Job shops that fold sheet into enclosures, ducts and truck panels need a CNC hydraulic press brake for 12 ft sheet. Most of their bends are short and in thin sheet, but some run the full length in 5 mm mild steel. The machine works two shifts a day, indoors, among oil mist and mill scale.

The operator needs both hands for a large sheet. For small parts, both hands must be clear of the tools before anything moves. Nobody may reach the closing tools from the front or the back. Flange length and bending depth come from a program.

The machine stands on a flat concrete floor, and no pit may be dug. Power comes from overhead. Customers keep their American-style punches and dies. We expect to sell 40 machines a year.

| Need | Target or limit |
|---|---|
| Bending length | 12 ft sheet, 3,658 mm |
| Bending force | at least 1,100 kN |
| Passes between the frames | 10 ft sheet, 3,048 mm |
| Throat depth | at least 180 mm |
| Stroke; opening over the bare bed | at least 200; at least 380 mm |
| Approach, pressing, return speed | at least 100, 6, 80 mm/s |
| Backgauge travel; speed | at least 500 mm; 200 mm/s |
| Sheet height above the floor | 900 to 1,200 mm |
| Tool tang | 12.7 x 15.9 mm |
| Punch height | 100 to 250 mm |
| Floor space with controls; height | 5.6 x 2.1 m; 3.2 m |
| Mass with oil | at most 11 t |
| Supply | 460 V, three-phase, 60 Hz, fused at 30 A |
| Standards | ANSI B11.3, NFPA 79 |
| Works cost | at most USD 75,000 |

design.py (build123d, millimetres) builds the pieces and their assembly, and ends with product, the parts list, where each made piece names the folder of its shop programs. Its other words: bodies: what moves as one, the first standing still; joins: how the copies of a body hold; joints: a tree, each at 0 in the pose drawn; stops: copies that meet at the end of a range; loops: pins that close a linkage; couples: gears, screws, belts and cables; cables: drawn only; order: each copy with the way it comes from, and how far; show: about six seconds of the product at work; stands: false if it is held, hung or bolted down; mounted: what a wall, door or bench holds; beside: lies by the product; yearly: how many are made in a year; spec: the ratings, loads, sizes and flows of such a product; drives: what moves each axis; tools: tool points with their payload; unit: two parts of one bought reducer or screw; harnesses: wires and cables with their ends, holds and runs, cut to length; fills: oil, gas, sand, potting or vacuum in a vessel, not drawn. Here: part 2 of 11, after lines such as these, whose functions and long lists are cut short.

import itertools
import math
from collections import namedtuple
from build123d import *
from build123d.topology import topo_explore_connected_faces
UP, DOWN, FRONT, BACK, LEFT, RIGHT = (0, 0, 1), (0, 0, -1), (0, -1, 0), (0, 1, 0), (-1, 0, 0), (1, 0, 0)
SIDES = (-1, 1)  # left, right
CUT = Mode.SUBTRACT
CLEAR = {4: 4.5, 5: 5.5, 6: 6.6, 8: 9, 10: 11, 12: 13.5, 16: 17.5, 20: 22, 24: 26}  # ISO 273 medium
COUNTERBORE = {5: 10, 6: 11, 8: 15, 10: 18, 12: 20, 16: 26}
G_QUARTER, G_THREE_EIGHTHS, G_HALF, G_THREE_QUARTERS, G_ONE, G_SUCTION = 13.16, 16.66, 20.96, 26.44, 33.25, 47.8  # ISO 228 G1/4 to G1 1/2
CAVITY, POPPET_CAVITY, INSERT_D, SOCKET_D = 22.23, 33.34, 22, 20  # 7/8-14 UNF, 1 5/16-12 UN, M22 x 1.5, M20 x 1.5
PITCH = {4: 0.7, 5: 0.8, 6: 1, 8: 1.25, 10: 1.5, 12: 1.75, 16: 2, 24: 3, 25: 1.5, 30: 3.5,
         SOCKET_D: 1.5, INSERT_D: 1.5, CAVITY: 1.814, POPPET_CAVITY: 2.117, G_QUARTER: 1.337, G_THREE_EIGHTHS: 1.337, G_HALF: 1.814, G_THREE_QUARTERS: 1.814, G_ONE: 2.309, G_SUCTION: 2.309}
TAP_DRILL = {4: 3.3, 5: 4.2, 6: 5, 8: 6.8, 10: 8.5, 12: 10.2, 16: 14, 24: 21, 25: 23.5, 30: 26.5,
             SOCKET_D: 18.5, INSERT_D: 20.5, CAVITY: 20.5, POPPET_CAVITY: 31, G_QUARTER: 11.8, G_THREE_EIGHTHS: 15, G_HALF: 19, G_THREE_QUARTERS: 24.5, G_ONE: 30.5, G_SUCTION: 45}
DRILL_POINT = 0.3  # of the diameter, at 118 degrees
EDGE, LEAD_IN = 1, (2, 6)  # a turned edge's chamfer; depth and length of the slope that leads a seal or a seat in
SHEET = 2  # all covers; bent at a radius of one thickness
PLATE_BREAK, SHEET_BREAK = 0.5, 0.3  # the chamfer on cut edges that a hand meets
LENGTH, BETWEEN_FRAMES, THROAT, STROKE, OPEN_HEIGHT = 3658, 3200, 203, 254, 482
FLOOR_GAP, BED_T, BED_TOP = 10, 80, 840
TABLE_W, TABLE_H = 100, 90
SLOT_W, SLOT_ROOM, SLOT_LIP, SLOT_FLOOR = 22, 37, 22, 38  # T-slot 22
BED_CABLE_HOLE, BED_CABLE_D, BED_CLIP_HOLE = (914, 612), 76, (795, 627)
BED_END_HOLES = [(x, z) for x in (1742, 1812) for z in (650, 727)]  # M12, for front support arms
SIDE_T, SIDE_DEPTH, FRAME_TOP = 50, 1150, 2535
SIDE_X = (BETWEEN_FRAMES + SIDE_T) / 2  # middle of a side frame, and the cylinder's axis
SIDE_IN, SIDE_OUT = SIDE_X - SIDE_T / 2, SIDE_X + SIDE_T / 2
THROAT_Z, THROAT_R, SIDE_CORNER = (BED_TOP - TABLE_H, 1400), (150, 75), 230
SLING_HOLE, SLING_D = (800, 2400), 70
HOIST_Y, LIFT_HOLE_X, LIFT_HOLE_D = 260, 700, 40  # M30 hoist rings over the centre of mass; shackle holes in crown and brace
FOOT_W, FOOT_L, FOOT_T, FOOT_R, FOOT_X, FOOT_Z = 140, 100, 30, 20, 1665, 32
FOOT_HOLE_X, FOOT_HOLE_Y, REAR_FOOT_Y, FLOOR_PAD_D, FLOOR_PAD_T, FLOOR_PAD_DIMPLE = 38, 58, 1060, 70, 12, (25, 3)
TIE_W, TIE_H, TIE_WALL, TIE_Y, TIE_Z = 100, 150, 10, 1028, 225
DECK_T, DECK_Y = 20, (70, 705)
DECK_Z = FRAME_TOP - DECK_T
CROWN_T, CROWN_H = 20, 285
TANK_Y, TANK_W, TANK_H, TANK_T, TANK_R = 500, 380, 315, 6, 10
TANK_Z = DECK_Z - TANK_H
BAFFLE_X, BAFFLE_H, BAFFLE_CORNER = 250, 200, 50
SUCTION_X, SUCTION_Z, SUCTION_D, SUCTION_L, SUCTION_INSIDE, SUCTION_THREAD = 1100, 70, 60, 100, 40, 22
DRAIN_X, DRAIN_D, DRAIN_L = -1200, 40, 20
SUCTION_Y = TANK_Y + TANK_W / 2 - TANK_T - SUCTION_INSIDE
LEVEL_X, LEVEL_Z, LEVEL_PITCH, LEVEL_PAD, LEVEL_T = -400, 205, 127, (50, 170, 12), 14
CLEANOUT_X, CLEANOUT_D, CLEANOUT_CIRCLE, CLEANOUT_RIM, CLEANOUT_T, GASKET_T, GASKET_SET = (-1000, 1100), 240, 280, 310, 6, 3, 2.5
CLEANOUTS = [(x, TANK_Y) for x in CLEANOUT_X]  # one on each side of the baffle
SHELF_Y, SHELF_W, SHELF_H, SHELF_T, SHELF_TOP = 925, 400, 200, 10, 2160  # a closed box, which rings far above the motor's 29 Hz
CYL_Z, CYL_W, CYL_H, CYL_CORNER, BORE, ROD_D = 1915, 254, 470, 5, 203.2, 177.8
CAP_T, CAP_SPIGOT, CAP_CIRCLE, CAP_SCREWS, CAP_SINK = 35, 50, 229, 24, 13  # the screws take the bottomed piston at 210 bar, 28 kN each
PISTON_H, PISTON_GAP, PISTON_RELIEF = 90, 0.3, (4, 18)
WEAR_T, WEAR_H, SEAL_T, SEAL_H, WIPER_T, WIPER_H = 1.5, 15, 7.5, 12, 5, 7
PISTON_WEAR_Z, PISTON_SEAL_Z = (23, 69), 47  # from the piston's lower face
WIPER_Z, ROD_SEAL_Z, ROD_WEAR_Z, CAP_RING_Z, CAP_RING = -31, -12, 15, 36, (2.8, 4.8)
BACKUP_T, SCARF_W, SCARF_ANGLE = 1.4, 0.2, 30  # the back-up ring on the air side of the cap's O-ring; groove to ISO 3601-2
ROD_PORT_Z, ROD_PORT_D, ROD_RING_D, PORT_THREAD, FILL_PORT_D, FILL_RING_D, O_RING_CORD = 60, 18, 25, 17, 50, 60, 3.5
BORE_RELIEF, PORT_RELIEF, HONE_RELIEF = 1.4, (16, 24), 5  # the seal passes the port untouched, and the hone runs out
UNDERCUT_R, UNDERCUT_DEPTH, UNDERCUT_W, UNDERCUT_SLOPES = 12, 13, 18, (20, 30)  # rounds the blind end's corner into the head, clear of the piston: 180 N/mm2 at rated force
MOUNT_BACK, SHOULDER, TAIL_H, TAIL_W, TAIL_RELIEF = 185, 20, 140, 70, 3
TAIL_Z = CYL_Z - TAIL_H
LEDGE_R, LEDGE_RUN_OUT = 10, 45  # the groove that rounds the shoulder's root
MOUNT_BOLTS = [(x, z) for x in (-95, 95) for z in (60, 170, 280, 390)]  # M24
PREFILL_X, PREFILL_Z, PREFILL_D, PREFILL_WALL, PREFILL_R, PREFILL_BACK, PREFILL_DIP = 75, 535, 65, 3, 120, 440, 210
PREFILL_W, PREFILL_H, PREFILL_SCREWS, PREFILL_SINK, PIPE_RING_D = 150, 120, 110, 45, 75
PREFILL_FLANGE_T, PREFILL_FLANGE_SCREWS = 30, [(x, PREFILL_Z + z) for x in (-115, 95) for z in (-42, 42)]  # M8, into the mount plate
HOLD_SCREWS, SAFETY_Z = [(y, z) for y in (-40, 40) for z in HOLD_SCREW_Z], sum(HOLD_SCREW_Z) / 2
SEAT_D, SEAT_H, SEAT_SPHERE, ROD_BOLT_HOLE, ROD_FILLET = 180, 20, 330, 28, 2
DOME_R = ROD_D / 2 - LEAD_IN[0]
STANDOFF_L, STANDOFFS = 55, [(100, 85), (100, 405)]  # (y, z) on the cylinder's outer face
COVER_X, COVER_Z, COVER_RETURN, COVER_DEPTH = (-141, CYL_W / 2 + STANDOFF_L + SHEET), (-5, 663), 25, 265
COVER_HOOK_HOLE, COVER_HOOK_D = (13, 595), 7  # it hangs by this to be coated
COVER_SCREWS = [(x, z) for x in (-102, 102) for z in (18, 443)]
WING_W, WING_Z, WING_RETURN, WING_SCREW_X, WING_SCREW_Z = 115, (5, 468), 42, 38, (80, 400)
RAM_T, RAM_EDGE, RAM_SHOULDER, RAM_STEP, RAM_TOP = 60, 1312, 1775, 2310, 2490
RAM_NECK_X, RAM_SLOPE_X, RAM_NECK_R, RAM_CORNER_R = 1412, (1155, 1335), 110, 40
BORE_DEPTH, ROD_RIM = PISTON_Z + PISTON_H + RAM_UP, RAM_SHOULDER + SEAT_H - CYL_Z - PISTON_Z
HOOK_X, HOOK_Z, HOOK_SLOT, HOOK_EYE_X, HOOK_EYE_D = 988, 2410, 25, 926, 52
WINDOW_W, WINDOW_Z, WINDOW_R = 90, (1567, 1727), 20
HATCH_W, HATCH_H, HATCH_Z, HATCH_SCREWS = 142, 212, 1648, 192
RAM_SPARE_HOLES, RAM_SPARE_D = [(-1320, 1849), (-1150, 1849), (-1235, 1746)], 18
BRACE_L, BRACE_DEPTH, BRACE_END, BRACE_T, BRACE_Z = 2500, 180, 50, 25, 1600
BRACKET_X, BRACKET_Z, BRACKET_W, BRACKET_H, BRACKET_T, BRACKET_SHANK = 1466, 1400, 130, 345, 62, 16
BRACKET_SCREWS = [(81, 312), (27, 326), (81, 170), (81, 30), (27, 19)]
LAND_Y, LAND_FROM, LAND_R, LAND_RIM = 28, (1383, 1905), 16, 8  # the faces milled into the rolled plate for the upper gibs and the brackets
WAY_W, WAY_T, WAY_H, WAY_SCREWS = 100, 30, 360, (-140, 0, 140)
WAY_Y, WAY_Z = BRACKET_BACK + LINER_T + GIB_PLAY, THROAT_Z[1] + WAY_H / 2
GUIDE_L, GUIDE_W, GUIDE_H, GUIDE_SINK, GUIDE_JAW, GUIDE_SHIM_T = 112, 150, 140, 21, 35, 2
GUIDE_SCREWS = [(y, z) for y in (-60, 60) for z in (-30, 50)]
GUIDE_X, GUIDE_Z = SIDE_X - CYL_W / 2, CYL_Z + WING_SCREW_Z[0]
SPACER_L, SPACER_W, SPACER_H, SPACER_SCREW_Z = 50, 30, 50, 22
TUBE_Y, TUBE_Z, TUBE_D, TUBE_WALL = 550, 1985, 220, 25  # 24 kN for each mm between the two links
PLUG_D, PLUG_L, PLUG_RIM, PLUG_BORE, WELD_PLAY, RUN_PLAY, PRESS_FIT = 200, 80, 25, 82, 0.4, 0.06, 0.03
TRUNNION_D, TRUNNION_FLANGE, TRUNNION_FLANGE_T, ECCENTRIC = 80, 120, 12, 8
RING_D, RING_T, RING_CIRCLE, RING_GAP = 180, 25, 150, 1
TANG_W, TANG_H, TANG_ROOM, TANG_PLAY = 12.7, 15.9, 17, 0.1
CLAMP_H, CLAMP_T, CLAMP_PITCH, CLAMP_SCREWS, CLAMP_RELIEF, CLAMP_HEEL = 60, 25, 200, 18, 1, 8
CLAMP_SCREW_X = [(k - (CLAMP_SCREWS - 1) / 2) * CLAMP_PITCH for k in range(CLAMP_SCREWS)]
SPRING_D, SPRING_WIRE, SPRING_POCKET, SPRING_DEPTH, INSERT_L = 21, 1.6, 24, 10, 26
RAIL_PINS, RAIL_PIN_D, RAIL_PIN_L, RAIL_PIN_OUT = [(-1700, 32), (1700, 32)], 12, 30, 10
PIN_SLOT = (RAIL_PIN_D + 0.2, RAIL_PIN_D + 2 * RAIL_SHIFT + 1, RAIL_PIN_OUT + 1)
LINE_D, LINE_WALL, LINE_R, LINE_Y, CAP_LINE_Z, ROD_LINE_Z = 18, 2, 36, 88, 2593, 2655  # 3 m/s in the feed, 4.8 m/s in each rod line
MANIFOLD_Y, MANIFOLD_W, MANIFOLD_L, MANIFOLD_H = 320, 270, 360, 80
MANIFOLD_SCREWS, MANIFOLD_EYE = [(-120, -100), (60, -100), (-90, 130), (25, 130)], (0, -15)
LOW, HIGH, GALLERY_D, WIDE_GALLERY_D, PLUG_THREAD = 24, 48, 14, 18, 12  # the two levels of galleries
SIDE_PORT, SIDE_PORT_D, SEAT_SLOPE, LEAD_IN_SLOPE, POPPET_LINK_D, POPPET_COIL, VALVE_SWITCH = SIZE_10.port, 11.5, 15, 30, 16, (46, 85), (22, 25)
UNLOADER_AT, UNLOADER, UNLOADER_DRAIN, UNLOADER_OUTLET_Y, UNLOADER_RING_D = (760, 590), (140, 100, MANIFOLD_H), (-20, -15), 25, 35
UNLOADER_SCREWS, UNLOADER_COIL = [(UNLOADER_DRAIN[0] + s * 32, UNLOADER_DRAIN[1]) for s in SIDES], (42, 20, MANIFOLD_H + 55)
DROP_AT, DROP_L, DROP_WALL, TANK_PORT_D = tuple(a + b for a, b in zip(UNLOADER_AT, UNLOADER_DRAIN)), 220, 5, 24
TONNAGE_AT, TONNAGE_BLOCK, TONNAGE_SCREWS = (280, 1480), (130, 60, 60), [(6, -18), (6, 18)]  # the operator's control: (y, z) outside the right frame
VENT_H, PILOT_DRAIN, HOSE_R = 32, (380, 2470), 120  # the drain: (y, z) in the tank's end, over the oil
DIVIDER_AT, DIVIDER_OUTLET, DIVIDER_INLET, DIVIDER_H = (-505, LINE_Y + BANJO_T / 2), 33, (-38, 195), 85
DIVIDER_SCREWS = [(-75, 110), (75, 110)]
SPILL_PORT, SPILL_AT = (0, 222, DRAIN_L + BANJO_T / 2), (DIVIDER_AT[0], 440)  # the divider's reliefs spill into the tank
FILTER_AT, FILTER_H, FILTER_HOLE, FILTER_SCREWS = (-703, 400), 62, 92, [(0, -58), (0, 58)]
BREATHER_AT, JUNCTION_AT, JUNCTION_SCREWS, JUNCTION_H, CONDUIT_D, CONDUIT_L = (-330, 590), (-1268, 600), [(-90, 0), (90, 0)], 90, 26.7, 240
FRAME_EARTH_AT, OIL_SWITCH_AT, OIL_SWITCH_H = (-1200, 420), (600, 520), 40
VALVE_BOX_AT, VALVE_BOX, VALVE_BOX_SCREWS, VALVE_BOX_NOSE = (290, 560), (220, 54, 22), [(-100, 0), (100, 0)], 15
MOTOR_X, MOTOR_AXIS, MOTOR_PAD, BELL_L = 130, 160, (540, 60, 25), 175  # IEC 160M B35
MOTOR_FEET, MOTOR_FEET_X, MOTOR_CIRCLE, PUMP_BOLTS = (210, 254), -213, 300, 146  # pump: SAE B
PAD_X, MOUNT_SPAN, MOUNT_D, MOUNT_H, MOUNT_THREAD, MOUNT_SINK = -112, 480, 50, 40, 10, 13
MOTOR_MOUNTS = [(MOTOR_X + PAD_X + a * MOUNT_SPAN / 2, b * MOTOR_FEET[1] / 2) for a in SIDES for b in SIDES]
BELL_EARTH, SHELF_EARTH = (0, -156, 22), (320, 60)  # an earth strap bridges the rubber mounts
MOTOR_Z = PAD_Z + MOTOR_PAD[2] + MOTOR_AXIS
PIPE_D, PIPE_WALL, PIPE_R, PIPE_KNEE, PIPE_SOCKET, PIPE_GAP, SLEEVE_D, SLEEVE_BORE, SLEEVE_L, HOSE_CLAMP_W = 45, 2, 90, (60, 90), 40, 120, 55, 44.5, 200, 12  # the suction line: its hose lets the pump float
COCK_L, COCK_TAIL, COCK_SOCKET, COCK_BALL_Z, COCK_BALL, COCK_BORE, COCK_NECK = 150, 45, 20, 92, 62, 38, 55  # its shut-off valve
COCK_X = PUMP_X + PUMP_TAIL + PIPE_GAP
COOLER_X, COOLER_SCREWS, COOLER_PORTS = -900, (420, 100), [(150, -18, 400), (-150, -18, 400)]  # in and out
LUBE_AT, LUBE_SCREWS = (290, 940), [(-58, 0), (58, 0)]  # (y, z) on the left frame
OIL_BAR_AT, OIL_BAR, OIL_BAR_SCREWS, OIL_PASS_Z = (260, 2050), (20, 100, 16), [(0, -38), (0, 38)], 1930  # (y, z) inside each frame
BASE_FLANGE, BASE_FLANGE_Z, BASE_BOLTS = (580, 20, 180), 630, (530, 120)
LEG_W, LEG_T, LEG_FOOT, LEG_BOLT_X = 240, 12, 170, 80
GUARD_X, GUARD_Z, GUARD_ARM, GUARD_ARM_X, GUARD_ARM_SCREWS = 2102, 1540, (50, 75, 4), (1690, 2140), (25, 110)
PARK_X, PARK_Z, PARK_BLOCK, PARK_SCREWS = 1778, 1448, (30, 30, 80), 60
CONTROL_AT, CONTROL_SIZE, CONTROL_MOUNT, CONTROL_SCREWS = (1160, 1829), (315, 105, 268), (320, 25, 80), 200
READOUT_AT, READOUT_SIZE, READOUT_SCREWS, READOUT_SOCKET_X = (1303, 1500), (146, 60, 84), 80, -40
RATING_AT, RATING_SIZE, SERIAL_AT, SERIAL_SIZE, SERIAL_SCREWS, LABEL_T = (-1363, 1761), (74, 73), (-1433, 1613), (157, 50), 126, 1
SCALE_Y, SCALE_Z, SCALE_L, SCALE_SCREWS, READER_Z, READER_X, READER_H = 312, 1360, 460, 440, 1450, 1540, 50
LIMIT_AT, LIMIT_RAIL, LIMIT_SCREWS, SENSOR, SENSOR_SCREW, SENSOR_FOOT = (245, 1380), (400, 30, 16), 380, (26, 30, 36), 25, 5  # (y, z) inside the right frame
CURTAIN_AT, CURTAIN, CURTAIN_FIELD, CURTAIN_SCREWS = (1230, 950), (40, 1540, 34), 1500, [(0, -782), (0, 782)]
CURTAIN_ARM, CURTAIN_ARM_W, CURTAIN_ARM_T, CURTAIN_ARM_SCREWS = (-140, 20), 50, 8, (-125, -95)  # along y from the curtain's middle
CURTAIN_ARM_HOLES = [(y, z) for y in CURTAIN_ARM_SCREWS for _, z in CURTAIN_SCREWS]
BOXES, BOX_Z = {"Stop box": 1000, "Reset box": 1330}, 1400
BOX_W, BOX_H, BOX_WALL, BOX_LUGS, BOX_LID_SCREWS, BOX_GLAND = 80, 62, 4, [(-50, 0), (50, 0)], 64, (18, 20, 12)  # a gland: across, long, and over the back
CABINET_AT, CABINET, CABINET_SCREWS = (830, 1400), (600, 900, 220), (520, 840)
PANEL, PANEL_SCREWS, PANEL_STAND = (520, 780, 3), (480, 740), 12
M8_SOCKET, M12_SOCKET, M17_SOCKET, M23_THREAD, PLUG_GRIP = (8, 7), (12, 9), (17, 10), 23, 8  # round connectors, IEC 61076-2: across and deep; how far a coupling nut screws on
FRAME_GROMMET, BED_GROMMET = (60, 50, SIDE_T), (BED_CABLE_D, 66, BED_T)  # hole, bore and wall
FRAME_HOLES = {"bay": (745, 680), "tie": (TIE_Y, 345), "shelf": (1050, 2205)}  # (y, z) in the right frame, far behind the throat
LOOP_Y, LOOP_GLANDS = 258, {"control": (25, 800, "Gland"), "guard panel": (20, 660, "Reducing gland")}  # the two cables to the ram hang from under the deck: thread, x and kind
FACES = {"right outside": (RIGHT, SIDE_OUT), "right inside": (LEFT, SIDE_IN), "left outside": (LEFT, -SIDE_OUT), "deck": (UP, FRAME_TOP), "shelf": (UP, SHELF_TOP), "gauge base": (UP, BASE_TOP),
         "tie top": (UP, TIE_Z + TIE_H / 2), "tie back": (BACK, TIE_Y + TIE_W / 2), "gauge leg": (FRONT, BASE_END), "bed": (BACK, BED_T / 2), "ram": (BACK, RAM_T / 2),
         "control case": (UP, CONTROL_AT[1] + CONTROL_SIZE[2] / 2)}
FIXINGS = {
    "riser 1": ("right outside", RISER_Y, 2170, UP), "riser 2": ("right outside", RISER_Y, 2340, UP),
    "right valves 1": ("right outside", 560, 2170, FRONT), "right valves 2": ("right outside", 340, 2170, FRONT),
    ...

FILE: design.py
# ================================================================ Features, used inside BuildPart
def ends(span):
    """A span is (from, to), or a width about zero."""
    return sorted(span) if isinstance(span, tuple) else (-span / 2, span / 2)


def grid(u, v):
    """The four corners of a hole pattern."""
    return [(a * u / 2, b * v / 2) for a in SIDES for b in SIDES]


def polar(r, degrees):
    return r * math.cos(math.radians(degrees)), r * math.sin(math.radians(degrees))


def circle(d, count, start=0):
    """Places on a bolt circle."""
    return [polar(d / 2, start + 360 * k / count) for k in range(count)]


def about(at, places, z):
    """A hole pattern laid round a place, at height z."""
    return [(at[0] + x, at[1] + y, z) for x, y in places]


def facing(at, way, x=None):
    """A place whose z points along way."""
    return Plane(at, x_dir=x or (BACK if way[0] else RIGHT), z_dir=way).location


def against(way):
    return tuple(-c for c in way)


def on(place, points):
    """Points of a placed piece, in the frame that it stands in."""
    return [tuple((place * Pos(*at)).position) for at in points]


def oblong(u, v, r=0):
    (u0, u1), (v0, v1) = ends(u), ends(v)
    return [(u0, v0, r), (u1, v0, r), (u1, v1, r), (u0, v1, r)]


def both_halves(half):
    """An outline from its right half."""
    return half + [(-c[0], *c[1:]) for c in reversed(half) if c[0]]


def hexagon(flats):
    return circle(flats / math.cos(math.radians(30)), 6)


def folded(line, t=SHEET, r=SHEET):
    """The section of a sheet with square bends of inner radius r; the metal lies to the left of the line."""
    ways = [(Vector(b) - Vector(a)).normalized() for a, b in zip(line, line[1:])]
    near, far = [], []
    for point, before, after in zip(line, [None, *ways], [*ways, None]):
        shift = sum((Vector(-w.Y, w.X) * t for w in (before, after) if w is not None), Vector())
        radii = (0, 0) if before is None or after is None else (r + t, r) if before.cross(after).Z > 0 else (r, r + t)
        near.append((*point, radii[0]))
        far.append((point[0] + shift.X, point[1] + shift.Y, radii[1]))
    return near + far[::-1]


def outline(corners, plane=Plane.XY):
    """A sketch through corners (u, v) or (u, v, radius)."""
    with BuildSketch(plane) as sketch:
        Polygon(*[c[:2] for c in corners], align=None)
        for u, v, r in (c for c in corners if len(c) > 2 and c[2]):
            fillet(sketch.vertices().sort_by_distance((u, v, 0))[0], r)
    return sketch.sketch


def prism(corners, axis, span, mode=Mode.ADD):
    """Extrudes an outline along X (corners are y, z), Y (x, z) or Z (x, y)."""
    a, b = ends(span)
    plane = {"X": Plane.YZ.offset(a), "Y": Plane.XZ.offset(-b), "Z": Plane.XY.offset(a)}[axis]
    extrude(outline(corners, plane), b - a, dir=plane.z_dir, mode=mode)


def block(x, y, z, mode=Mode.ADD):
    spans = [ends(s) for s in (x, y, z)]
    with Locations(tuple(a for a, _ in spans)):
        Box(*(b - a for a, b in spans), align=Align.MIN, mode=mode)


def boss(places, way, d, length, mode=Mode.ADD):
    with Locations(*[facing(at, way) for at in places]):
        Cylinder(d / 2, length, align=(Align.CENTER, Align.CENTER, Align.MIN), mode=mode)


def opening(places, way, d, depth):
    """A round opening that is cut with the outline."""
    boss(places, way, d, depth, CUT)


Drilled = namedtuple("Drilled", "kind at way d depth through drilled")
HOLE_TABLE = []  # each machined hole enters itself here as its piece is built


def drill(places, way, d, depth, through=True, kind="drill"):
    HOLE_TABLE.extend(Drilled(kind, at, way, d, depth, through, depth) for at in places)
    opening(places, way, d, depth)


def pointed(places, way, steps):
    """Holes that step down through (diameter, depth) and end in a twist drill's point; insert drills, over 26, leave a flat floor."""
    corners, top = [(0, 0)], 0
    for d, depth in steps:
        corners, top = corners + [(d / 2, top), (d / 2, depth)], depth
    hole = revolve(outline(corners + [(0, top + DRILL_POINT * d * (d <= 26))], Plane.XZ), Axis.Z, mode=Mode.PRIVATE)
    with Locations(*[facing(at, way) for at in places]):
        add(hole, mode=CUT)


def blind(places, way, d, depth):
    HOLE_TABLE.extend(Drilled("drill", at, way, d, depth, False, depth) for at in places)
    pointed(places, way, [(d, depth)])


def tap(places, way, d, depth, drilled=None):
    """A blind thread, drilled three pitches deeper."""
    drilled = drilled or math.ceil(depth + 3 * PITCH[d])
    HOLE_TABLE.extend(Drilled("tap", at, way, d, depth, False, drilled) for at in places)
    pointed(places, way, [(d, depth), (TAP_DRILL[d], drilled)])


def tap_through(places, way, d, depth):
    drill(places, way, d, depth, kind="tap")


def ream(places, way, d, depth, through=True):
    """A reamed or bored fit."""
    drill(places, way, d, depth, through, "ream")


def sink(places, way, d, depth):
    """A hole with a flat floor."""
    drill(places, way, d, depth, False, "sink")


def counterbore(places, way, size, depth, head):
    drill(places, way, CLEAR[size], depth)
    sink(places, way, COUNTERBORE[size], head)


def seat_profile(size):
    """The 15 degree cone that squeezes a cartridge's O-ring (SAE J1926), and the 45 degree step from it to the thread: (r, depth)."""
    mouth, depth = size.seat
    r = mouth / 2 - depth * math.tan(math.radians(SEAT_SLOPE))
    floor = depth + r - size.thread / 2
    return [(0, 0), (mouth / 2, 0), (r, depth), (size.thread / 2, floor), (0, floor)]


def cavity(at, way, size):
    """For a screw-in cartridge: its O-ring lies in the seat, and a cone leads the nose's seal into the bore."""
    tap([at], way, size.thread, size.threaded, size.step)
    HOLE_TABLE.append(Drilled("seat", at, way, *size.seat, False, size.seat[1]))
    seat = revolve(outline(seat_profile(size), Plane.XZ), Axis.Z, mode=Mode.PRIVATE)
    with Locations(facing(at, way)):
        add(seat, mode=CUT)
    blind([at], way, size.drill, size.nose[1] + 1)
    ream([at], way, *size.nose, through=False)
    HOLE_TABLE.append(Drilled("cone", at, way, size.lead_in, size.step, False, size.step))
    r = size.lead_in / 2
    with Locations(facing(at, way) * Pos(0, 0, size.step)):
        Cone(r, 0, r / math.tan(math.radians(LEAD_IN_SLOPE)), align=(Align.CENTER, Align.CENTER, Align.MIN), mode=CUT)


def socket(places, way, size=M12_SOCKET):
    """The mouth of a round connector with its insert, sunk into a bought unit's face."""
    d, depth = size
    opening(places, against(way), d, depth)
    boss(places, against(way), d - 4, depth)


def fixing_place(name):
    """Where a tie mount or a cable clamp is screwed on: z off the face, x along the cable."""
    face, a, b, along, *_ = FIXINGS[name]
    way, height = FACES[face]
    across = iter((a, b))
    return facing([height if c else next(across) for c in way], way, along)


def fixing_holes(face, origin=(0, 0, 0)):
    """The screws' places on that face, in the frame of a piece that stands at origin."""
    return [tuple(fixing_place(name).position - Vector(origin)) for name, row in FIXINGS.items() if row[0] == face]


def turned(corners, mode=Mode.ADD):
    """Revolves an outline of (r, z) about Z."""
    revolve(outline(corners, Plane.XZ), Axis.Z, mode=mode)


def disc(d, z, bore=0, mode=Mode.ADD):
    """Revolves a disc or ring about Z."""
    turned(oblong((bore / 2, d / 2), z), mode)


def box_section(w, h, wall, axis, span):
    prism(oblong(w, h, 2 * wall), axis, span)
    prism(oblong(w - 2 * wall, h - 2 * wall, wall), axis, span, CUT)


def tray(w, h, depth):
    """A sheet on z = 0 with four flanges folded up. Above the corner reliefs they meet edge to edge, and are welded there."""
    for axis, across, along in (("Y", w, h), ("X", h, w)):
        prism(folded([(-across / 2, depth), (-across / 2, 0), (across / 2, 0), (across / 2, depth)]), axis, along - 4 * SHEET)
        for s in SIDES:
            prism(oblong((s * across / 2, s * (across / 2 - SHEET)), (4 * SHEET, depth)), axis, along - 2 * SHEET - WELD_PLAY)


def lever(r0, r1, length, span, mode=Mode.ADD):
    """Two eyes on the x axis, joined by their tangents."""
    lean = (r0 - r1) / length
    rise = math.sqrt(1 - lean**2)
    a, b = (r0 * lean, r0 * rise), (length + r1 * lean, r1 * rise)
    with BuildSketch(Plane.XY.offset(ends(span)[0])) as sketch:
        with BuildLine():
            ThreePointArc(a, (-r0, 0), (a[0], -a[1]))
            Line((a[0], -a[1]), (b[0], -b[1]))
            ThreePointArc((b[0], -b[1]), (length + r1, 0), b)
            Line(b, a)
        make_face()
    extrude(sketch.sketch, ends(span)[1] - ends(span)[0], dir=UP, mode=mode)


def handed(side):
    """Pieces are drawn for the right side."""
    if side < 0:
        mirror(about=Plane.YZ, mode=Mode.REPLACE)
        HOLE_TABLE[:] = [hole._replace(at=(-hole.at[0], *hole.at[1:]), way=(-hole.way[0], *hole.way[1:])) for hole in HOLE_TABLE]


Broken = namedtuple("Broken", "blank face edges size")
EDGE_TABLE = []  # each face whose edges are broken enters itself here as its piece is built


def broad_faces(part, *ways):
    """The largest flat face that looks each way."""
    return [max((f for f in part.faces().filter_by(GeomType.PLANE) if f.normal_at().dot(Vector(way)) > 0.99), key=lambda f: f.area) for way in ways]


def sheet_rim(part):
    """The narrow faces round a folded sheet."""
    return [f for f in part.faces().filter_by(GeomType.PLANE) if f.area < f.outer_wire().length * SHEET / 2]


def is_square(part, face, edge):
    """Whether a wall falls away square from this edge of the face."""
    return any(Face(wall).distance_to(edge @ 0.5 - face.normal_at() * EDGE) < EDGE / 10 for wall in topo_explore_connected_faces(edge, part))


def break_edges(part, faces, size=PLATE_BREAK, but=lambda at: False):
    """Chamfers the square edges of each face's outline and windows; but picks, by their middles, those that stay."""
    broken = []
    for f in faces:
        rims = [f.outer_wire(), *(wire for wire in f.inner_wires() if len(wire.edges()) > 2)]
        edges = [edge for rim in rims for edge in rim.edges() if edge not in broken and not but(edge @ 0.5) and is_square(part, f, edge)]
        if edges:
            EDGE_TABLE.append(Broken(part, f, edges, size))
            broken += edges
    chamfer(broken, size)


def ring(d, bore, length):
    with BuildPart() as p:
        disc(d, (0, length), bore)
    return p.part


def o_ring(bore):
    with BuildPart() as p:
        Torus((bore + O_RING_CORD) / 2, O_RING_CORD / 2)
    return p.part


def bent_tube(points, d=LINE_D, wall=LINE_WALL, r=LINE_R):
    """A tube through points, with its origin at the first."""
    points = [Vector(at) - Vector(points[0]) for at in points]
    with BuildPart() as p:
        with BuildLine() as path:
            start = points[0]
            for a, b, c in zip(points, points[1:], points[2:]):
                before, after = (b - a).normalized(), (c - b).normalized()
                setback = r * math.tan(math.radians(before.get_angle(after)) / 2)
                Line(start, b - before * setback)
                start = b + after * setback
                TangentArc(b - before * setback, start, tangent=before)
            Line(start, points[-1])
        with BuildSketch(Plane(points[0], z_dir=points[1])):
            Circle(d / 2)
            Circle(d / 2 - wall, mode=CUT)
        sweep(path=path.wire())
    return p.part


# ================================================================ Frame
def make_bed():
    with BuildPart() as p:
        block(LENGTH, BED_T, (FLOOR_GAP, BED_TOP - TABLE_H))
        drill([(BED_CABLE_HOLE[0], -BED_T / 2, BED_CABLE_HOLE[1])], BACK, BED_CABLE_D, BED_T)
        tap([(BED_CLIP_HOLE[0], -BED_T / 2, BED_CLIP_HOLE[1])], BACK, 10, 20)
        tap([(s * x, -BED_T / 2, z) for s in SIDES for x, z in BED_END_HOLES], BACK, 12, 25)
        tap([(x, BED_T / 2, BASE_FLANGE_Z + z) for x, z in grid(*BASE_BOLTS)], FRONT, 16, 30)
        tap(fixing_holes("bed"), FRONT, 6, 14)
        break_edges(p.part, broad_faces(p.part, FRONT, BACK), but=lambda at: math.isclose(at.Z, BED_TOP - TABLE_H))  # the table is welded to the top
    return p.part


def make_bed_table():
    """The machined bar on the bed plate and the frames' shoulders, with a T-slot 22 for the die rail's bolts."""
    with BuildPart() as p:
        block(LENGTH, TABLE_W, (-TABLE_H, 0))
        block(LENGTH, SLOT_W, (-SLOT_LIP, 0), CUT)
        block(LENGTH, SLOT_ROOM, (-SLOT_FLOOR, -SLOT_LIP), CUT)
        with BuildSketch():  # the rail's dowels run in these while it is centred
            with Locations(*RAIL_PINS):
                SlotOverall(PIN_SLOT[1], PIN_SLOT[0], rotation=90)
        extrude(amount=-PIN_SLOT[2], mode=CUT)
        break_edges(p.part, broad_faces(p.part, LEFT, RIGHT, FRONT, BACK))
    return p.part


def trunnion_y(side):
    """The left trunnion is the tilt eccentric: its seat lies off the tube's axis."""
    return TUBE_Y + (ECCENTRIC if side < 0 else 0)


def side_frame(side):
    jaw, outer = WAY_Y + WAY_T, SIDE_T / 2

    def on_face(x, at, places):
        return [(x, at[0] + y, at[1] + z) for y, z in places]

    with BuildPart() as p:
        prism([(BED_T / 2, FLOOR_GAP), (SIDE_DEPTH, FLOOR_GAP), (SIDE_DEPTH, FRAME_TOP - SIDE_CORNER), (SIDE_DEPTH - SIDE_CORNER, FRAME_TOP),
               (MOUNT_BACK, FRAME_TOP), (MOUNT_BACK, TAIL_Z), (jaw, TAIL_Z), (jaw, THROAT_Z[1]),
               (THROAT, THROAT_Z[1], THROAT_R[1]), (THROAT, THROAT_Z[0], THROAT_R[0]), (BED_T / 2, THROAT_Z[0])], "X", SIDE_T)
        opening([(outer, *SLING_HOLE)], LEFT, SLING_D, SIDE_T)
        tap([(0, HOIST_Y, FRAME_TOP)], DOWN, 30, 55)
        tap([(0, jaw, WAY_Z + z) for z in WAY_SCREWS], BACK, 16, 32)
        ream([(outer, trunnion_y(side), TUBE_Z)], LEFT, TRUNNION_D, SIDE_T)
        tap(on_face(outer, (trunnion_y(side), TUBE_Z), circle(RING_CIRCLE, 4, 45)), LEFT, 12, 25)
        tap(on_face(-outer, OIL_BAR_AT, OIL_BAR_SCREWS) + on_face(-outer, CURTAIN_AT, CURTAIN_ARM_HOLES), RIGHT, 6, 14)
        if side > 0:
            tap(on_face(outer, CABINET_AT, grid(*CABINET_SCREWS)), LEFT, 10, 22)
            tap(on_face(outer, CABINET_AT, grid(*PANEL_SCREWS)) + on_face(outer, TONNAGE_AT, TONNAGE_SCREWS), LEFT, 8, 18)
            tap([(outer, *PILOT_DRAIN)], LEFT, G_QUARTER, PLUG_THREAD, SIDE_T + 1)
            tap([(-outer, SCALE_Y, SCALE_Z + s * SCALE_SCREWS / 2) for s in SIDES], RIGHT, 6, 14)
            tap(on_face(-outer, LIMIT_AT, [(0, s * LIMIT_SCREWS / 2) for s in SIDES]) + fixing_holes("right inside", (SIDE_X, 0, 0)), RIGHT, 6, 14)
            tap(on_face(-outer, (BOXES["Stop box"], BOX_Z), BOX_LUGS) + [(-outer, CURTAIN_AT[0] + y, BOX_Z) for y in CURTAIN_ARM_SCREWS], RIGHT, 6, 14)
            tap(fixing_holes("right outside", (SIDE_X, 0, 0)), LEFT, 6, 14)
            drill(on_face(outer, (0, 0), FRAME_HOLES.values()), LEFT, FRAME_GROMMET[0], SIDE_T)
        else:
            tap(on_face(outer, LUBE_AT, LUBE_SCREWS) + [(outer, y, z) for _, y, z in fixing_holes("left outside")], LEFT, 6, 14)
            drill([(outer, OIL_BAR_AT[0], OIL_PASS_Z)], LEFT, 12, SIDE_T)
        handed(side)
        # the seats of bed, way and mount plate stay square
        break_edges(p.part, broad_faces(p.part, LEFT, RIGHT), but=lambda at: math.isclose(at.Y, BED_T / 2) or at.Y < THROAT and at.Z > THROAT_Z[1] + EDGE)
    return p.part


def make_side_frame_left():
    return side_frame(-1)


def make_side_frame_right():
    return side_frame(1)


def ledge_groove():
    """Its section (y, z), open toward the cylinder."""
    mouth, floor = CYL_W / 2 - LEDGE_R / 2, CYL_W / 2 + LEDGE_R
    return [(mouth, CYL_H - LEDGE_RUN_OUT - LEDGE_R / 2), (floor, CYL_H - LEDGE_RUN_OUT + LEDGE_R, LEDGE_R), (floor, CYL_H, LEDGE_R), (mouth, CYL_H)]


def mount_plate(side):
    """Its shoulder takes the cylinder's thrust, so the bolts carry no shear. The tail is let into the side frame, so that the weld ends where the stress is low."""
    seat, top = CYL_W / 2, DECK_Z - CYL_Z
    with BuildPart() as p:
        prism(both_halves([(TAIL_W / 2, -TAIL_H), (CYL_W / 2, 0), (CYL_W / 2, top)]), "Y", (seat - SHOULDER, MOUNT_BACK))
        block(CYL_W, (0, seat), (0, CYL_H), CUT)
        prism(ledge_groove(), "X", CYL_W, CUT)
        block(CYL_W, (0, seat + TAIL_RELIEF), (-TAIL_H, 0), CUT)  # clears the rod cap
        drill([(x, MOUNT_BACK, z) for x, z in MOUNT_BOLTS], FRONT, CLEAR[24], MOUNT_BACK - seat)
        drill([(-PREFILL_X, MOUNT_BACK, PREFILL_Z)], FRONT, PREFILL_D + WELD_PLAY, MOUNT_BACK - seat + SHOULDER)
        tap([(x, seat - SHOULDER, z) for x, z in PREFILL_FLANGE_SCREWS], BACK, 8, 18)
        handed(side)
        steps = [f for f in p.faces().filter_by(Plane.XZ) if round(f.center().Y) in (seat - SHOULDER, seat, MOUNT_BACK)]
        break_edges(p.part, steps, but=lambda at: abs(at.X) < EDGE)  # the shoulder and the welded ends stay square
    return p.part


def make_mount_plate_left():
    return mount_plate(-1)


def make_mount_plate_right():
    return mount_plate(1)


def make_crown_plate():
    with BuildPart() as p:
        block(2 * GUIDE_X, (0, CROWN_T), (-CROWN_H, 0))
        opening([(s * LIFT_HOLE_X, 0, -CROWN_H / 2) for s in SIDES], BACK, LIFT_HOLE_D, CROWN_T)
    return p.part


def make_cross_tie():
    with BuildPart() as p:
        box_section(TIE_W, TIE_H, TIE_WALL, "X", BETWEEN_FRAMES)
        tap_through([(s * LEG_BOLT_X, TIE_W / 2, 0) for s in SIDES], FRONT, 10, TIE_WALL)
        tap_through(fixing_holes("tie top", (0, TIE_Y, TIE_Z)), DOWN, 6, TIE_WALL)
        tap_through(fixing_holes("tie back", (0, TIE_Y, TIE_Z)), FRONT, 6, TIE_WALL)
    return p.part


def make_tank():
    """A trough; the side frames close its ends and the deck its top."""
    half = TANK_W / 2
    with BuildPart() as p:
        prism(folded([(-half, TANK_H), (-half, 0), (half, 0), (half, TANK_H)], TANK_T, TANK_R), "X", BETWEEN_FRAMES)
        opening([(s * (SIDE_X - PREFILL_X), -half, CYL_Z + PREFILL_Z - TANK_Z) for s in SIDES], BACK, PREFILL_D + WELD_PLAY, TANK_T)
        opening([(SUCTION_X, half, SUCTION_Z)], FRONT, SUCTION_D + WELD_PLAY, TANK_T)
        opening([(LEVEL_X, half, LEVEL_Z + s * LEVEL_PITCH / 2) for s in SIDES], FRONT, TANK_PORT_D, TANK_T)
        opening([(DRAIN_X, 0, 0)], UP, TANK_PORT_D, TANK_T)
    return p.part


def make_level_pad():
    w, h, t = LEVEL_PAD
    with BuildPart() as p:
        block(w, h, (0, t))
        tap_through([(0, s * LEVEL_PITCH / 2, t) for s in SIDES], DOWN, 10, t)
    return p.part


def make_tank_baffle():
    half = TANK_W / 2 - TANK_T
    with BuildPart() as p:
        prism(both_halves([(half - BAFFLE_CORNER, 0), (half, BAFFLE_CORNER), (half, BAFFLE_H)]), "X", TANK_T)
    return p.part


def make_suction_stub():
    with BuildPart() as p:
        disc(SUCTION_D, (0, SUCTION_L), TAP_DRILL[G_SUCTION])
        disc(G_SUCTION, (0, SUCTION_THREAD), mode=CUT)
        disc(PIPE_D + WELD_PLAY, (SUCTION_L - PIPE_SOCKET, SUCTION_L), mode=CUT)
    return p.part

def make_drain_boss():
    with BuildPart() as p:
        disc(DRAIN_D, (0, DRAIN_L))
        tap_through([(0, 0, DRAIN_L)], DOWN, G_HALF, DRAIN_L)
    return p.part


PREFILL_LINE = [(0, CYL_W / 2 - SHOULDER, 0), (0, PREFILL_BACK, 0), (0, PREFILL_BACK, -PREFILL_DIP)]


def make_prefill_pipe():
    return bent_tube(PREFILL_LINE, PREFILL_D, PREFILL_WALL, PREFILL_R)


STUB_END, STUB_Z = SUCTION_Y + SUCTION_L, TANK_Z + SUCTION_Z
SUCTION_LINE = [(SUCTION_X, STUB_END - PIPE_SOCKET, STUB_Z), (SUCTION_X, STUB_END + PIPE_KNEE[0], STUB_Z), (SUCTION_X - PIPE_KNEE[1], SHELF_Y, MOTOR_Z), (COCK_X + COCK_L - COCK_SOCKET, SHELF_Y, MOTOR_Z)]


def make_suction_pipe():
    return bent_tube(SUCTION_LINE, PIPE_D, PIPE_WALL, PIPE_R)


def make_deck():
    with BuildPart() as p:
        prism(both_halves([(GUIDE_X, DECK_Y[0]), (GUIDE_X, MOUNT_BACK), (SIDE_IN, MOUNT_BACK), (SIDE_IN, DECK_Y[1])]), "Z", (-DECK_T, 0))
        opening(about((0, 0), CLEANOUTS, 0), DOWN, CLEANOUT_D, DECK_T)
        opening([(*FILTER_AT, 0)], DOWN, FILTER_HOLE, DECK_T)
        tap_through(about((0, 0), [BREATHER_AT, OIL_SWITCH_AT], 0), DOWN, G_ONE, DECK_T)
        for size, x, _ in LOOP_GLANDS.values():
            tap_through([(x, LOOP_Y, 0)], DOWN, size, DECK_T)
        drill(about((0, 0), [DROP_AT, SPILL_AT], 0), DOWN, TANK_PORT_D, DECK_T)
        tap(about((0, MANIFOLD_Y), MANIFOLD_SCREWS, 0) + about(UNLOADER_AT, UNLOADER_SCREWS, 0), DOWN, 10, 13.5, 16)
        tap([(*FRAME_EARTH_AT, 0), *fixing_holes("deck", (0, 0, FRAME_TOP))] + about(VALVE_BOX_AT, VALVE_BOX_SCREWS, 0), DOWN, 6, 12)
        for at, places in (*[(at, circle(CLEANOUT_CIRCLE, 6)) for at in CLEANOUTS], (FILTER_AT, FILTER_SCREWS), (DIVIDER_AT, DIVIDER_SCREWS), (JUNCTION_AT, JUNCTION_SCREWS)):
            tap(about(at, places, 0), DOWN, 8, 14, 16)
        break_edges(p.part, broad_faces(p.part, UP, DOWN), but=lambda at: abs(at.X) > GUIDE_X - EDGE)  # its ends are welded in
    return p.part


def make_drop_pipe():
    """Lets the unloading valve's oil into the tank under its level."""
    return ring(PIPE_D, PIPE_D - 2 * DROP_WALL, DROP_L)


def cleanout_disc(t, bore=0):
    with BuildPart() as p:
        disc(CLEANOUT_RIM, (0, t), bore)
        drill(about((0, 0), circle(CLEANOUT_CIRCLE, 6), 0), UP, CLEAR[8], t)
    return p.part


def make_cleanout_cover():
    with BuildPart() as p:
        add(cleanout_disc(CLEANOUT_T))
        break_edges(p.part, broad_faces(p.part, UP, DOWN))
    return p.part


def make_cleanout_gasket():
    return cleanout_disc(GASKET_T, CLEANOUT_D)


def make_motor_shelf():
    with BuildPart() as p:
        box_section(SHELF_W, SHELF_H, SHELF_T, "X", BETWEEN_FRAMES)
        tap_through(about((0, 0), MOTOR_MOUNTS, SHELF_H / 2), DOWN, 10, SHELF_T)
        tap_through(about((COOLER_X, 0), grid(*COOLER_SCREWS), SHELF_H / 2), DOWN, 8, SHELF_T)
        tap_through([(*SHELF_EARTH, SHELF_H / 2)] + fixing_holes("shelf", (0, SHELF_Y, SHELF_TOP - SHELF_H / 2)), DOWN, 6, SHELF_T)
    return p.part


def make_motor_pad():
    with BuildPart() as p:
        block(*MOTOR_PAD[:2], (0, MOTOR_PAD[2]))
        tap_through([(MOTOR_FEET_X - PAD_X + s * MOTOR_FEET[0] / 2, 0, MOTOR_PAD[2]) for s in SIDES], DOWN, 12, MOTOR_PAD[2])
        counterbore([(s * MOUNT_SPAN / 2, 0, MOTOR_PAD[2]) for s in SIDES], DOWN, 10, MOTOR_PAD[2], MOUNT_SINK)
    return p.part


def make_foot():
    """Welded on along y = 0; tapped for the levelling screw, drilled for the anchor."""
    with BuildPart() as p:
        prism(both_halves([(FOOT_W / 2, -FOOT_L, FOOT_R), (FOOT_W / 2, 0)]), "Z", FOOT_T)
        tap_through([(-FOOT_HOLE_X, -FOOT_HOLE_Y, FOOT_T / 2)], DOWN, 24, FOOT_T)
        drill([(FOOT_HOLE_X, -FOOT_HOLE_Y, FOOT_T / 2)], DOWN, CLEAR[20], FOOT_T)
    return p.part


def make_floor_pad():
    with BuildPart() as p:
        disc(FLOOR_PAD_D, (0, FLOOR_PAD_T))
        chamfer(p.edges().filter_by(GeomType.CIRCLE).sort_by(Axis.Z)[-1], EDGE)
        sink([(0, 0, FLOOR_PAD_T)], DOWN, *FLOOR_PAD_DIMPLE)
    return p.part


# ================================================================ Cylinders
def bore_profile():
    """From the mouth's lead-in past the rod port's relief to the undercut, in which the hone runs out."""
    r, wide, (floor, mouth) = BORE / 2, BORE / 2 + BORE_RELIEF, PORT_RELIEF
    top, (to_wall, to_head) = BORE_DEPTH + UNDERCUT_DEPTH, (math.tan(math.radians(slope)) for slope in UNDERCUT_SLOPES)
    return [(r + LEAD_IN[0], 0), (r, LEAD_IN[1]), (r, ROD_PORT_Z - mouth / 2), (wide, ROD_PORT_Z - floor / 2), (wide, ROD_PORT_Z + floor / 2), (r, ROD_PORT_Z + mouth / 2),
            (r, BORE_DEPTH - HONE_RELIEF), (r + (HONE_RELIEF + UNDERCUT_DEPTH) * to_wall, top, UNDERCUT_R), (r - UNDERCUT_W, top, UNDERCUT_R),
            (r - UNDERCUT_W - UNDERCUT_DEPTH / to_head, BORE_DEPTH)]


def face_groove(bore, z):
    """The section of an O-ring's groove in a face at z that looks up."""
    outer = bore / 2 + O_RING_CORD
    return oblong((outer - CAP_RING[1], outer), (z - CAP_RING[0], z))


def cylinder_body(side):
    half = CYL_W / 2
    with BuildPart() as p:
        block(CYL_W, CYL_W, (0, CYL_H))
        chamfer(p.edges().filter_by(Axis.Z), CYL_CORNER)
        turned([(0, 0), *bore_profile(), (0, BORE_DEPTH)], CUT)
        drill([(0, 0, CYL_H)], DOWN, FILL_PORT_D, CYL_H - BORE_DEPTH)
        turned(face_groove(FILL_RING_D, CYL_H), CUT)
        tap(about((0, 0), circle(CAP_CIRCLE, CAP_SCREWS), 0), UP, 12, 26)
        tap(about((0, 0), grid(PREFILL_SCREWS, PREFILL_SCREWS), CYL_H), DOWN, 16, 30)  # these take eye bolts for lifting too
        tap([(x, half, z) for x, z in MOUNT_BOLTS], FRONT, 24, 47, 53)
        tap([(x, -half, z) for x, z in COVER_SCREWS], BACK, 6, 12)
        tap([(half, y, z) for y, z in STANDOFFS], LEFT, 6, 12)
        tap([(-half, y, GUIDE_Z - CYL_Z + z) for y, z in GUIDE_SCREWS], RIGHT, 12, 22)
        tap([(-half, (SPACER_W - GUIDE_W) / 2, WING_SCREW_Z[1] + SPACER_SCREW_Z)], RIGHT, 8, 14)
        blind([(half, 0, ROD_PORT_Z)], LEFT, ROD_PORT_D, 28)
        tap([(half, y, z) for y, z in HOLD_SCREWS], LEFT, 10, 18)
        handed(side)
    return p.part


def make_cylinder_body_left():
    return cylinder_body(-1)


def make_cylinder_body_right():
    return cylinder_body(1)


def dome(r):
    """How far the rod's spherical end lies below its rim at a radius."""
    return math.sqrt(SEAT_SPHERE**2 - r**2) - math.sqrt(SEAT_SPHERE**2 - DOME_R**2)


def rod_end(z, mode):
    """The spherical end of the rod, its rim at z."""
    with BuildSketch(Plane.XZ) as sketch:
        with BuildLine():
            TangentArc((0, z - dome(0)), (DOME_R, z), tangent=(1, 0))
            Polyline((DOME_R, z), (0, z), (0, z - dome(0)))
        make_face()
    revolve(sketch.sketch, Axis.Z, mode=mode)


def piston_profile():
    """From the rod's rim to the crown. The step under the head keeps the rod port open at the end of the stroke."""
    rod, step, head = ROD_D / 2, BORE / 2 - PISTON_RELIEF[0], BORE / 2 - PISTON_GAP
    return [(DOME_R, ROD_RIM), (rod, ROD_RIM + LEAD_IN[1]), (rod, 0, ROD_FILLET), (step, 0), (step, PISTON_RELIEF[1], EDGE), (head, PISTON_RELIEF[1]),
            (head, PISTON_H - EDGE), (head - EDGE, PISTON_H)]


# each groove: the diameter of its floor, where it begins, and its width
PISTON_GROOVES = [(BORE - 2 * SEAL_T, PISTON_SEAL_Z, SEAL_H), *[(BORE - 2 * WEAR_T, z, WEAR_H) for z in PISTON_WEAR_Z]]
ROD_GROOVES = [(ROD_D + 2 * WIPER_T, WIPER_Z, WIPER_H), (ROD_D + 2 * SEAL_T, ROD_SEAL_Z, SEAL_H), (ROD_D + 2 * WEAR_T, ROD_WEAR_Z, WEAR_H)]
CAP_GROOVE = (BORE - 2 * CAP_RING[0], CAP_RING_Z - BACKUP_T, CAP_RING[1] + BACKUP_T)


def make_piston():
    """Piston and rod in one; z = 0 is the piston's lower face."""
    with BuildPart() as p:
        turned([(0, ROD_RIM), *piston_profile(), (0, PISTON_H)])
        for d, z, width in PISTON_GROOVES:
            disc(BORE, (z, z + width), d, CUT)
        rod_end(ROD_RIM, Mode.ADD)
        tap([(0, 0, ROD_RIM - math.ceil(dome(0)))], UP, 24, 48)
        tap([(0, 0, PISTON_H)], DOWN, 16, 30)  # for an eye bolt
    return p.part


def cap_profile():
    """Outside, from the wiper's end to the spigot's."""
    flange, spigot = CYL_W / 2, (BORE - RUN_PLAY) / 2
    return [(flange - EDGE, -CAP_T), (flange, EDGE - CAP_T), (flange, 0), (spigot, 0), (spigot, CAP_SPIGOT - LEAD_IN[1]), (spigot - LEAD_IN[0], CAP_SPIGOT)]


def cap_bore_profile():
    """Inside, from the spigot's end, where a chamfer clears the rod's fillet."""
    r, clear = ROD_D / 2 + PISTON_GAP, ROD_FILLET
    return [(r + clear, CAP_SPIGOT), (r, CAP_SPIGOT - 2 * clear), (r, -CAP_T)]


def make_rod_cap():
    with BuildPart() as p:
        turned(cap_profile() + cap_bore_profile())
        for d, z, width in ROD_GROOVES:
            disc(d, (z, z + width), mode=CUT)
        d, z, width = CAP_GROOVE
        disc(BORE, (z, z + width), d, CUT)
        counterbore(about((0, 0), circle(CAP_CIRCLE, CAP_SCREWS), -CAP_T), UP, 12, CAP_T, CAP_SINK)
    return p.part


def make_spherical_seat():
    with BuildPart() as p:
        disc(SEAT_D, (0, SEAT_H), ROD_BOLT_HOLE)
        rod_end(SEAT_H, CUT)
    return p.part


def cylinder_cover(side):
    """y = 0 lies on the cylinder's front."""
    with BuildPart() as p:
        prism(folded([(COVER_X[0], COVER_RETURN), (COVER_X[0], -SHEET), (COVER_X[1], -SHEET), (COVER_X[1], COVER_DEPTH)]), "Z", COVER_Z)
        drill([(x, 0, z) for x, z in COVER_SCREWS], FRONT, CLEAR[6], SHEET)
        drill([(COVER_X[1], y + CYL_W / 2, z) for y, z in STANDOFFS], LEFT, CLEAR[6], SHEET)
        drill([(COVER_X[0], *COVER_HOOK_HOLE)], RIGHT, COVER_HOOK_D, SHEET)
        handed(side)
        break_edges(p.part, sheet_rim(p.part), SHEET_BREAK)
    return p.part


def make_cylinder_cover_left():
    return cylinder_cover(-1)


def make_cylinder_cover_right():
    return cylinder_cover(1)


def gib_cover(side):
    with BuildPart() as p:
        prism(folded([(-WING_W, WING_RETURN - SHEET), (-WING_W, -SHEET), (-1, -SHEET)]), "Z", WING_Z)
        drill([(-WING_SCREW_X, 0, z) for z in WING_SCREW_Z], FRONT, CLEAR[6], SHEET)
        handed(side)
    return p.part


def make_gib_cover_left():
    return gib_cover(-1)


def make_gib_cover_right():
    return gib_cover(1)


def make_cover_spacer():
    with BuildPart() as p:
        block((-SPACER_L, 0), SPACER_W, (-SPACER_W / 2, SPACER_H - SPACER_W / 2))
        drill([(0, 0, SPACER_SCREW_Z)], LEFT, CLEAR[8], SPACER_L)
        tap_through([(-WING_SCREW_X, -SPACER_W / 2, 0)], BACK, 6, SPACER_W)
    return p.part


# ================================================================ Ram and guides
def pair(at, apart, y, upright=False):
    """Two screw places about (x, z), on the face at y."""
    return [(at[0], y, at[1] + s * apart / 2) if upright else (at[0] + s * apart / 2, y, at[1]) for s in SIDES]


def ram_lands(side):
    """Each milled face: the way that it looks, and its x and z."""
    x, z = (side * LAND_FROM[0], side * (RAM_NECK_X + 2 * LAND_R)), (LAND_FROM[1], RAM_STEP + 2 * LAND_R)
    seat = (side * (BRACKET_X - LAND_RIM), side * (BRACKET_X + BRACKET_W + LAND_RIM)), (BRACKET_Z - LAND_RIM, BRACKET_Z + BRACKET_H + LAND_RIM)
    return [(FRONT, x, z), (BACK, x, z), (BACK, *seat)]


def make_ram():
    front, back = -RAM_T / 2, RAM_T / 2
    clamp_holes = [(x, -TANG_W / 2, RAM_EDGE + CLAMP_H / 2) for x in CLAMP_SCREW_X]
    with BuildPart() as p:
        prism(both_halves([(LENGTH / 2, RAM_EDGE), (LENGTH / 2, RAM_SHOULDER, RAM_CORNER_R), (RAM_NECK_X, RAM_SHOULDER, RAM_NECK_R), (RAM_NECK_X, RAM_STEP),
                           (RAM_SLOPE_X[1], RAM_STEP, RAM_CORNER_R), (RAM_SLOPE_X[0], RAM_TOP, RAM_CORNER_R)]), "Y", RAM_T)
        # seat of the clamp bars, and the room for a US punch tang
        block(LENGTH, (front, -TANG_W / 2), (RAM_EDGE, RAM_EDGE + CLAMP_H), CUT)
        block(LENGTH, TANG_W, (RAM_EDGE, RAM_EDGE + TANG_ROOM), CUT)
        sink(clamp_holes, BACK, SPRING_POCKET, SPRING_DEPTH)
        tap_through([(x, back, z) for x, _, z in clamp_holes], FRONT, INSERT_D, back + TANG_W / 2 - SPRING_DEPTH)  # for the clamp screws' inserts
        for s in SIDES:
            # lifting hook
            prism([(s * HOOK_X, RAM_TOP), (s * HOOK_X, HOOK_Z, 10), (s * HOOK_EYE_X, HOOK_Z), (s * HOOK_EYE_X, HOOK_Z + HOOK_SLOT),
                   (s * (HOOK_X - HOOK_SLOT), HOOK_Z + HOOK_SLOT, 8), (s * (HOOK_X - HOOK_SLOT), RAM_TOP)], "Y", RAM_T, CUT)
            opening([(s * HOOK_EYE_X, front, HOOK_Z + HOOK_EYE_D / 2)], BACK, HOOK_EYE_D, RAM_T)
            # window and hole of the rod bolt
            prism(oblong((s * SIDE_X - WINDOW_W / 2, s * SIDE_X + WINDOW_W / 2), WINDOW_Z, WINDOW_R), "Y", RAM_T, CUT)
            drill([(s * SIDE_X, 0, RAM_SHOULDER)], DOWN, ROD_BOLT_HOLE, RAM_SHOULDER - WINDOW_Z[1])
            tap(pair((s * SIDE_X, HATCH_Z), HATCH_SCREWS, front, True), BACK, 6, 10, 12)
            for way, x, z in ram_lands(s):
                prism(oblong(x, z, LAND_R), "Y", (way[1] * LAND_Y, way[1] * back), CUT)
            # the gib bracket's screws: their plain shanks run in free
            sink([(s * (BRACKET_X + x), LAND_Y, BRACKET_Z + z) for x, z in BRACKET_SCREWS], FRONT, CLEAR[16], BRACKET_SHANK)
            tap_through([(s * (BRACKET_X + x), front, BRACKET_Z + z) for x, z in BRACKET_SCREWS], BACK, 16, back + LAND_Y - BRACKET_SHANK)
            tap(pair((s * PARK_X, PARK_Z), PARK_SCREWS, front, True), BACK, 6, 14)
            tap([(s * (GUARD_ARM_X[0] + x), back, GUARD_Z) for x in GUARD_ARM_SCREWS], FRONT, 12, 25)
        drill([(x, front, z) for x, z in RAM_SPARE_HOLES], BACK, RAM_SPARE_D, RAM_T)
        drill(pair(CONTROL_AT, CONTROL_SCREWS, front), BACK, CLEAR[8], RAM_T)
        drill(pair(READOUT_AT, READOUT_SCREWS, front), BACK, CLEAR[6], RAM_T)
        tap(pair(SERIAL_AT, SERIAL_SCREWS, front), BACK, 5, 10)
        tap(fixing_holes("ram"), FRONT, 6, 12)
        # the rod bolts' windows and the brackets' seats are covered
        break_edges(p.part, [*broad_faces(p.part, LEFT, RIGHT), *p.faces().filter_by(Plane.XZ)],
                    but=lambda at: RAM_NECK_X < abs(at.X) < SIDE_X + WINDOW_W and at.Z < RAM_SHOULDER - EDGE)
    return p.part


def make_ram_brace():
    with BuildPart() as p:
        prism(both_halves([(BRACE_L / 2, 0), (BRACE_L / 2, BRACE_END), (BRACE_L / 8, BRACE_DEPTH)]), "Z", BRACE_T)
        opening([(s * LIFT_HOLE_X, BRACE_DEPTH / 3, BRACE_T / 2) for s in SIDES], DOWN, LIFT_HOLE_D, BRACE_T)
        break_edges(p.part, broad_faces(p.part, UP, DOWN), but=lambda at: at.Y < EDGE)  # it is welded on along y = 0
    return p.part
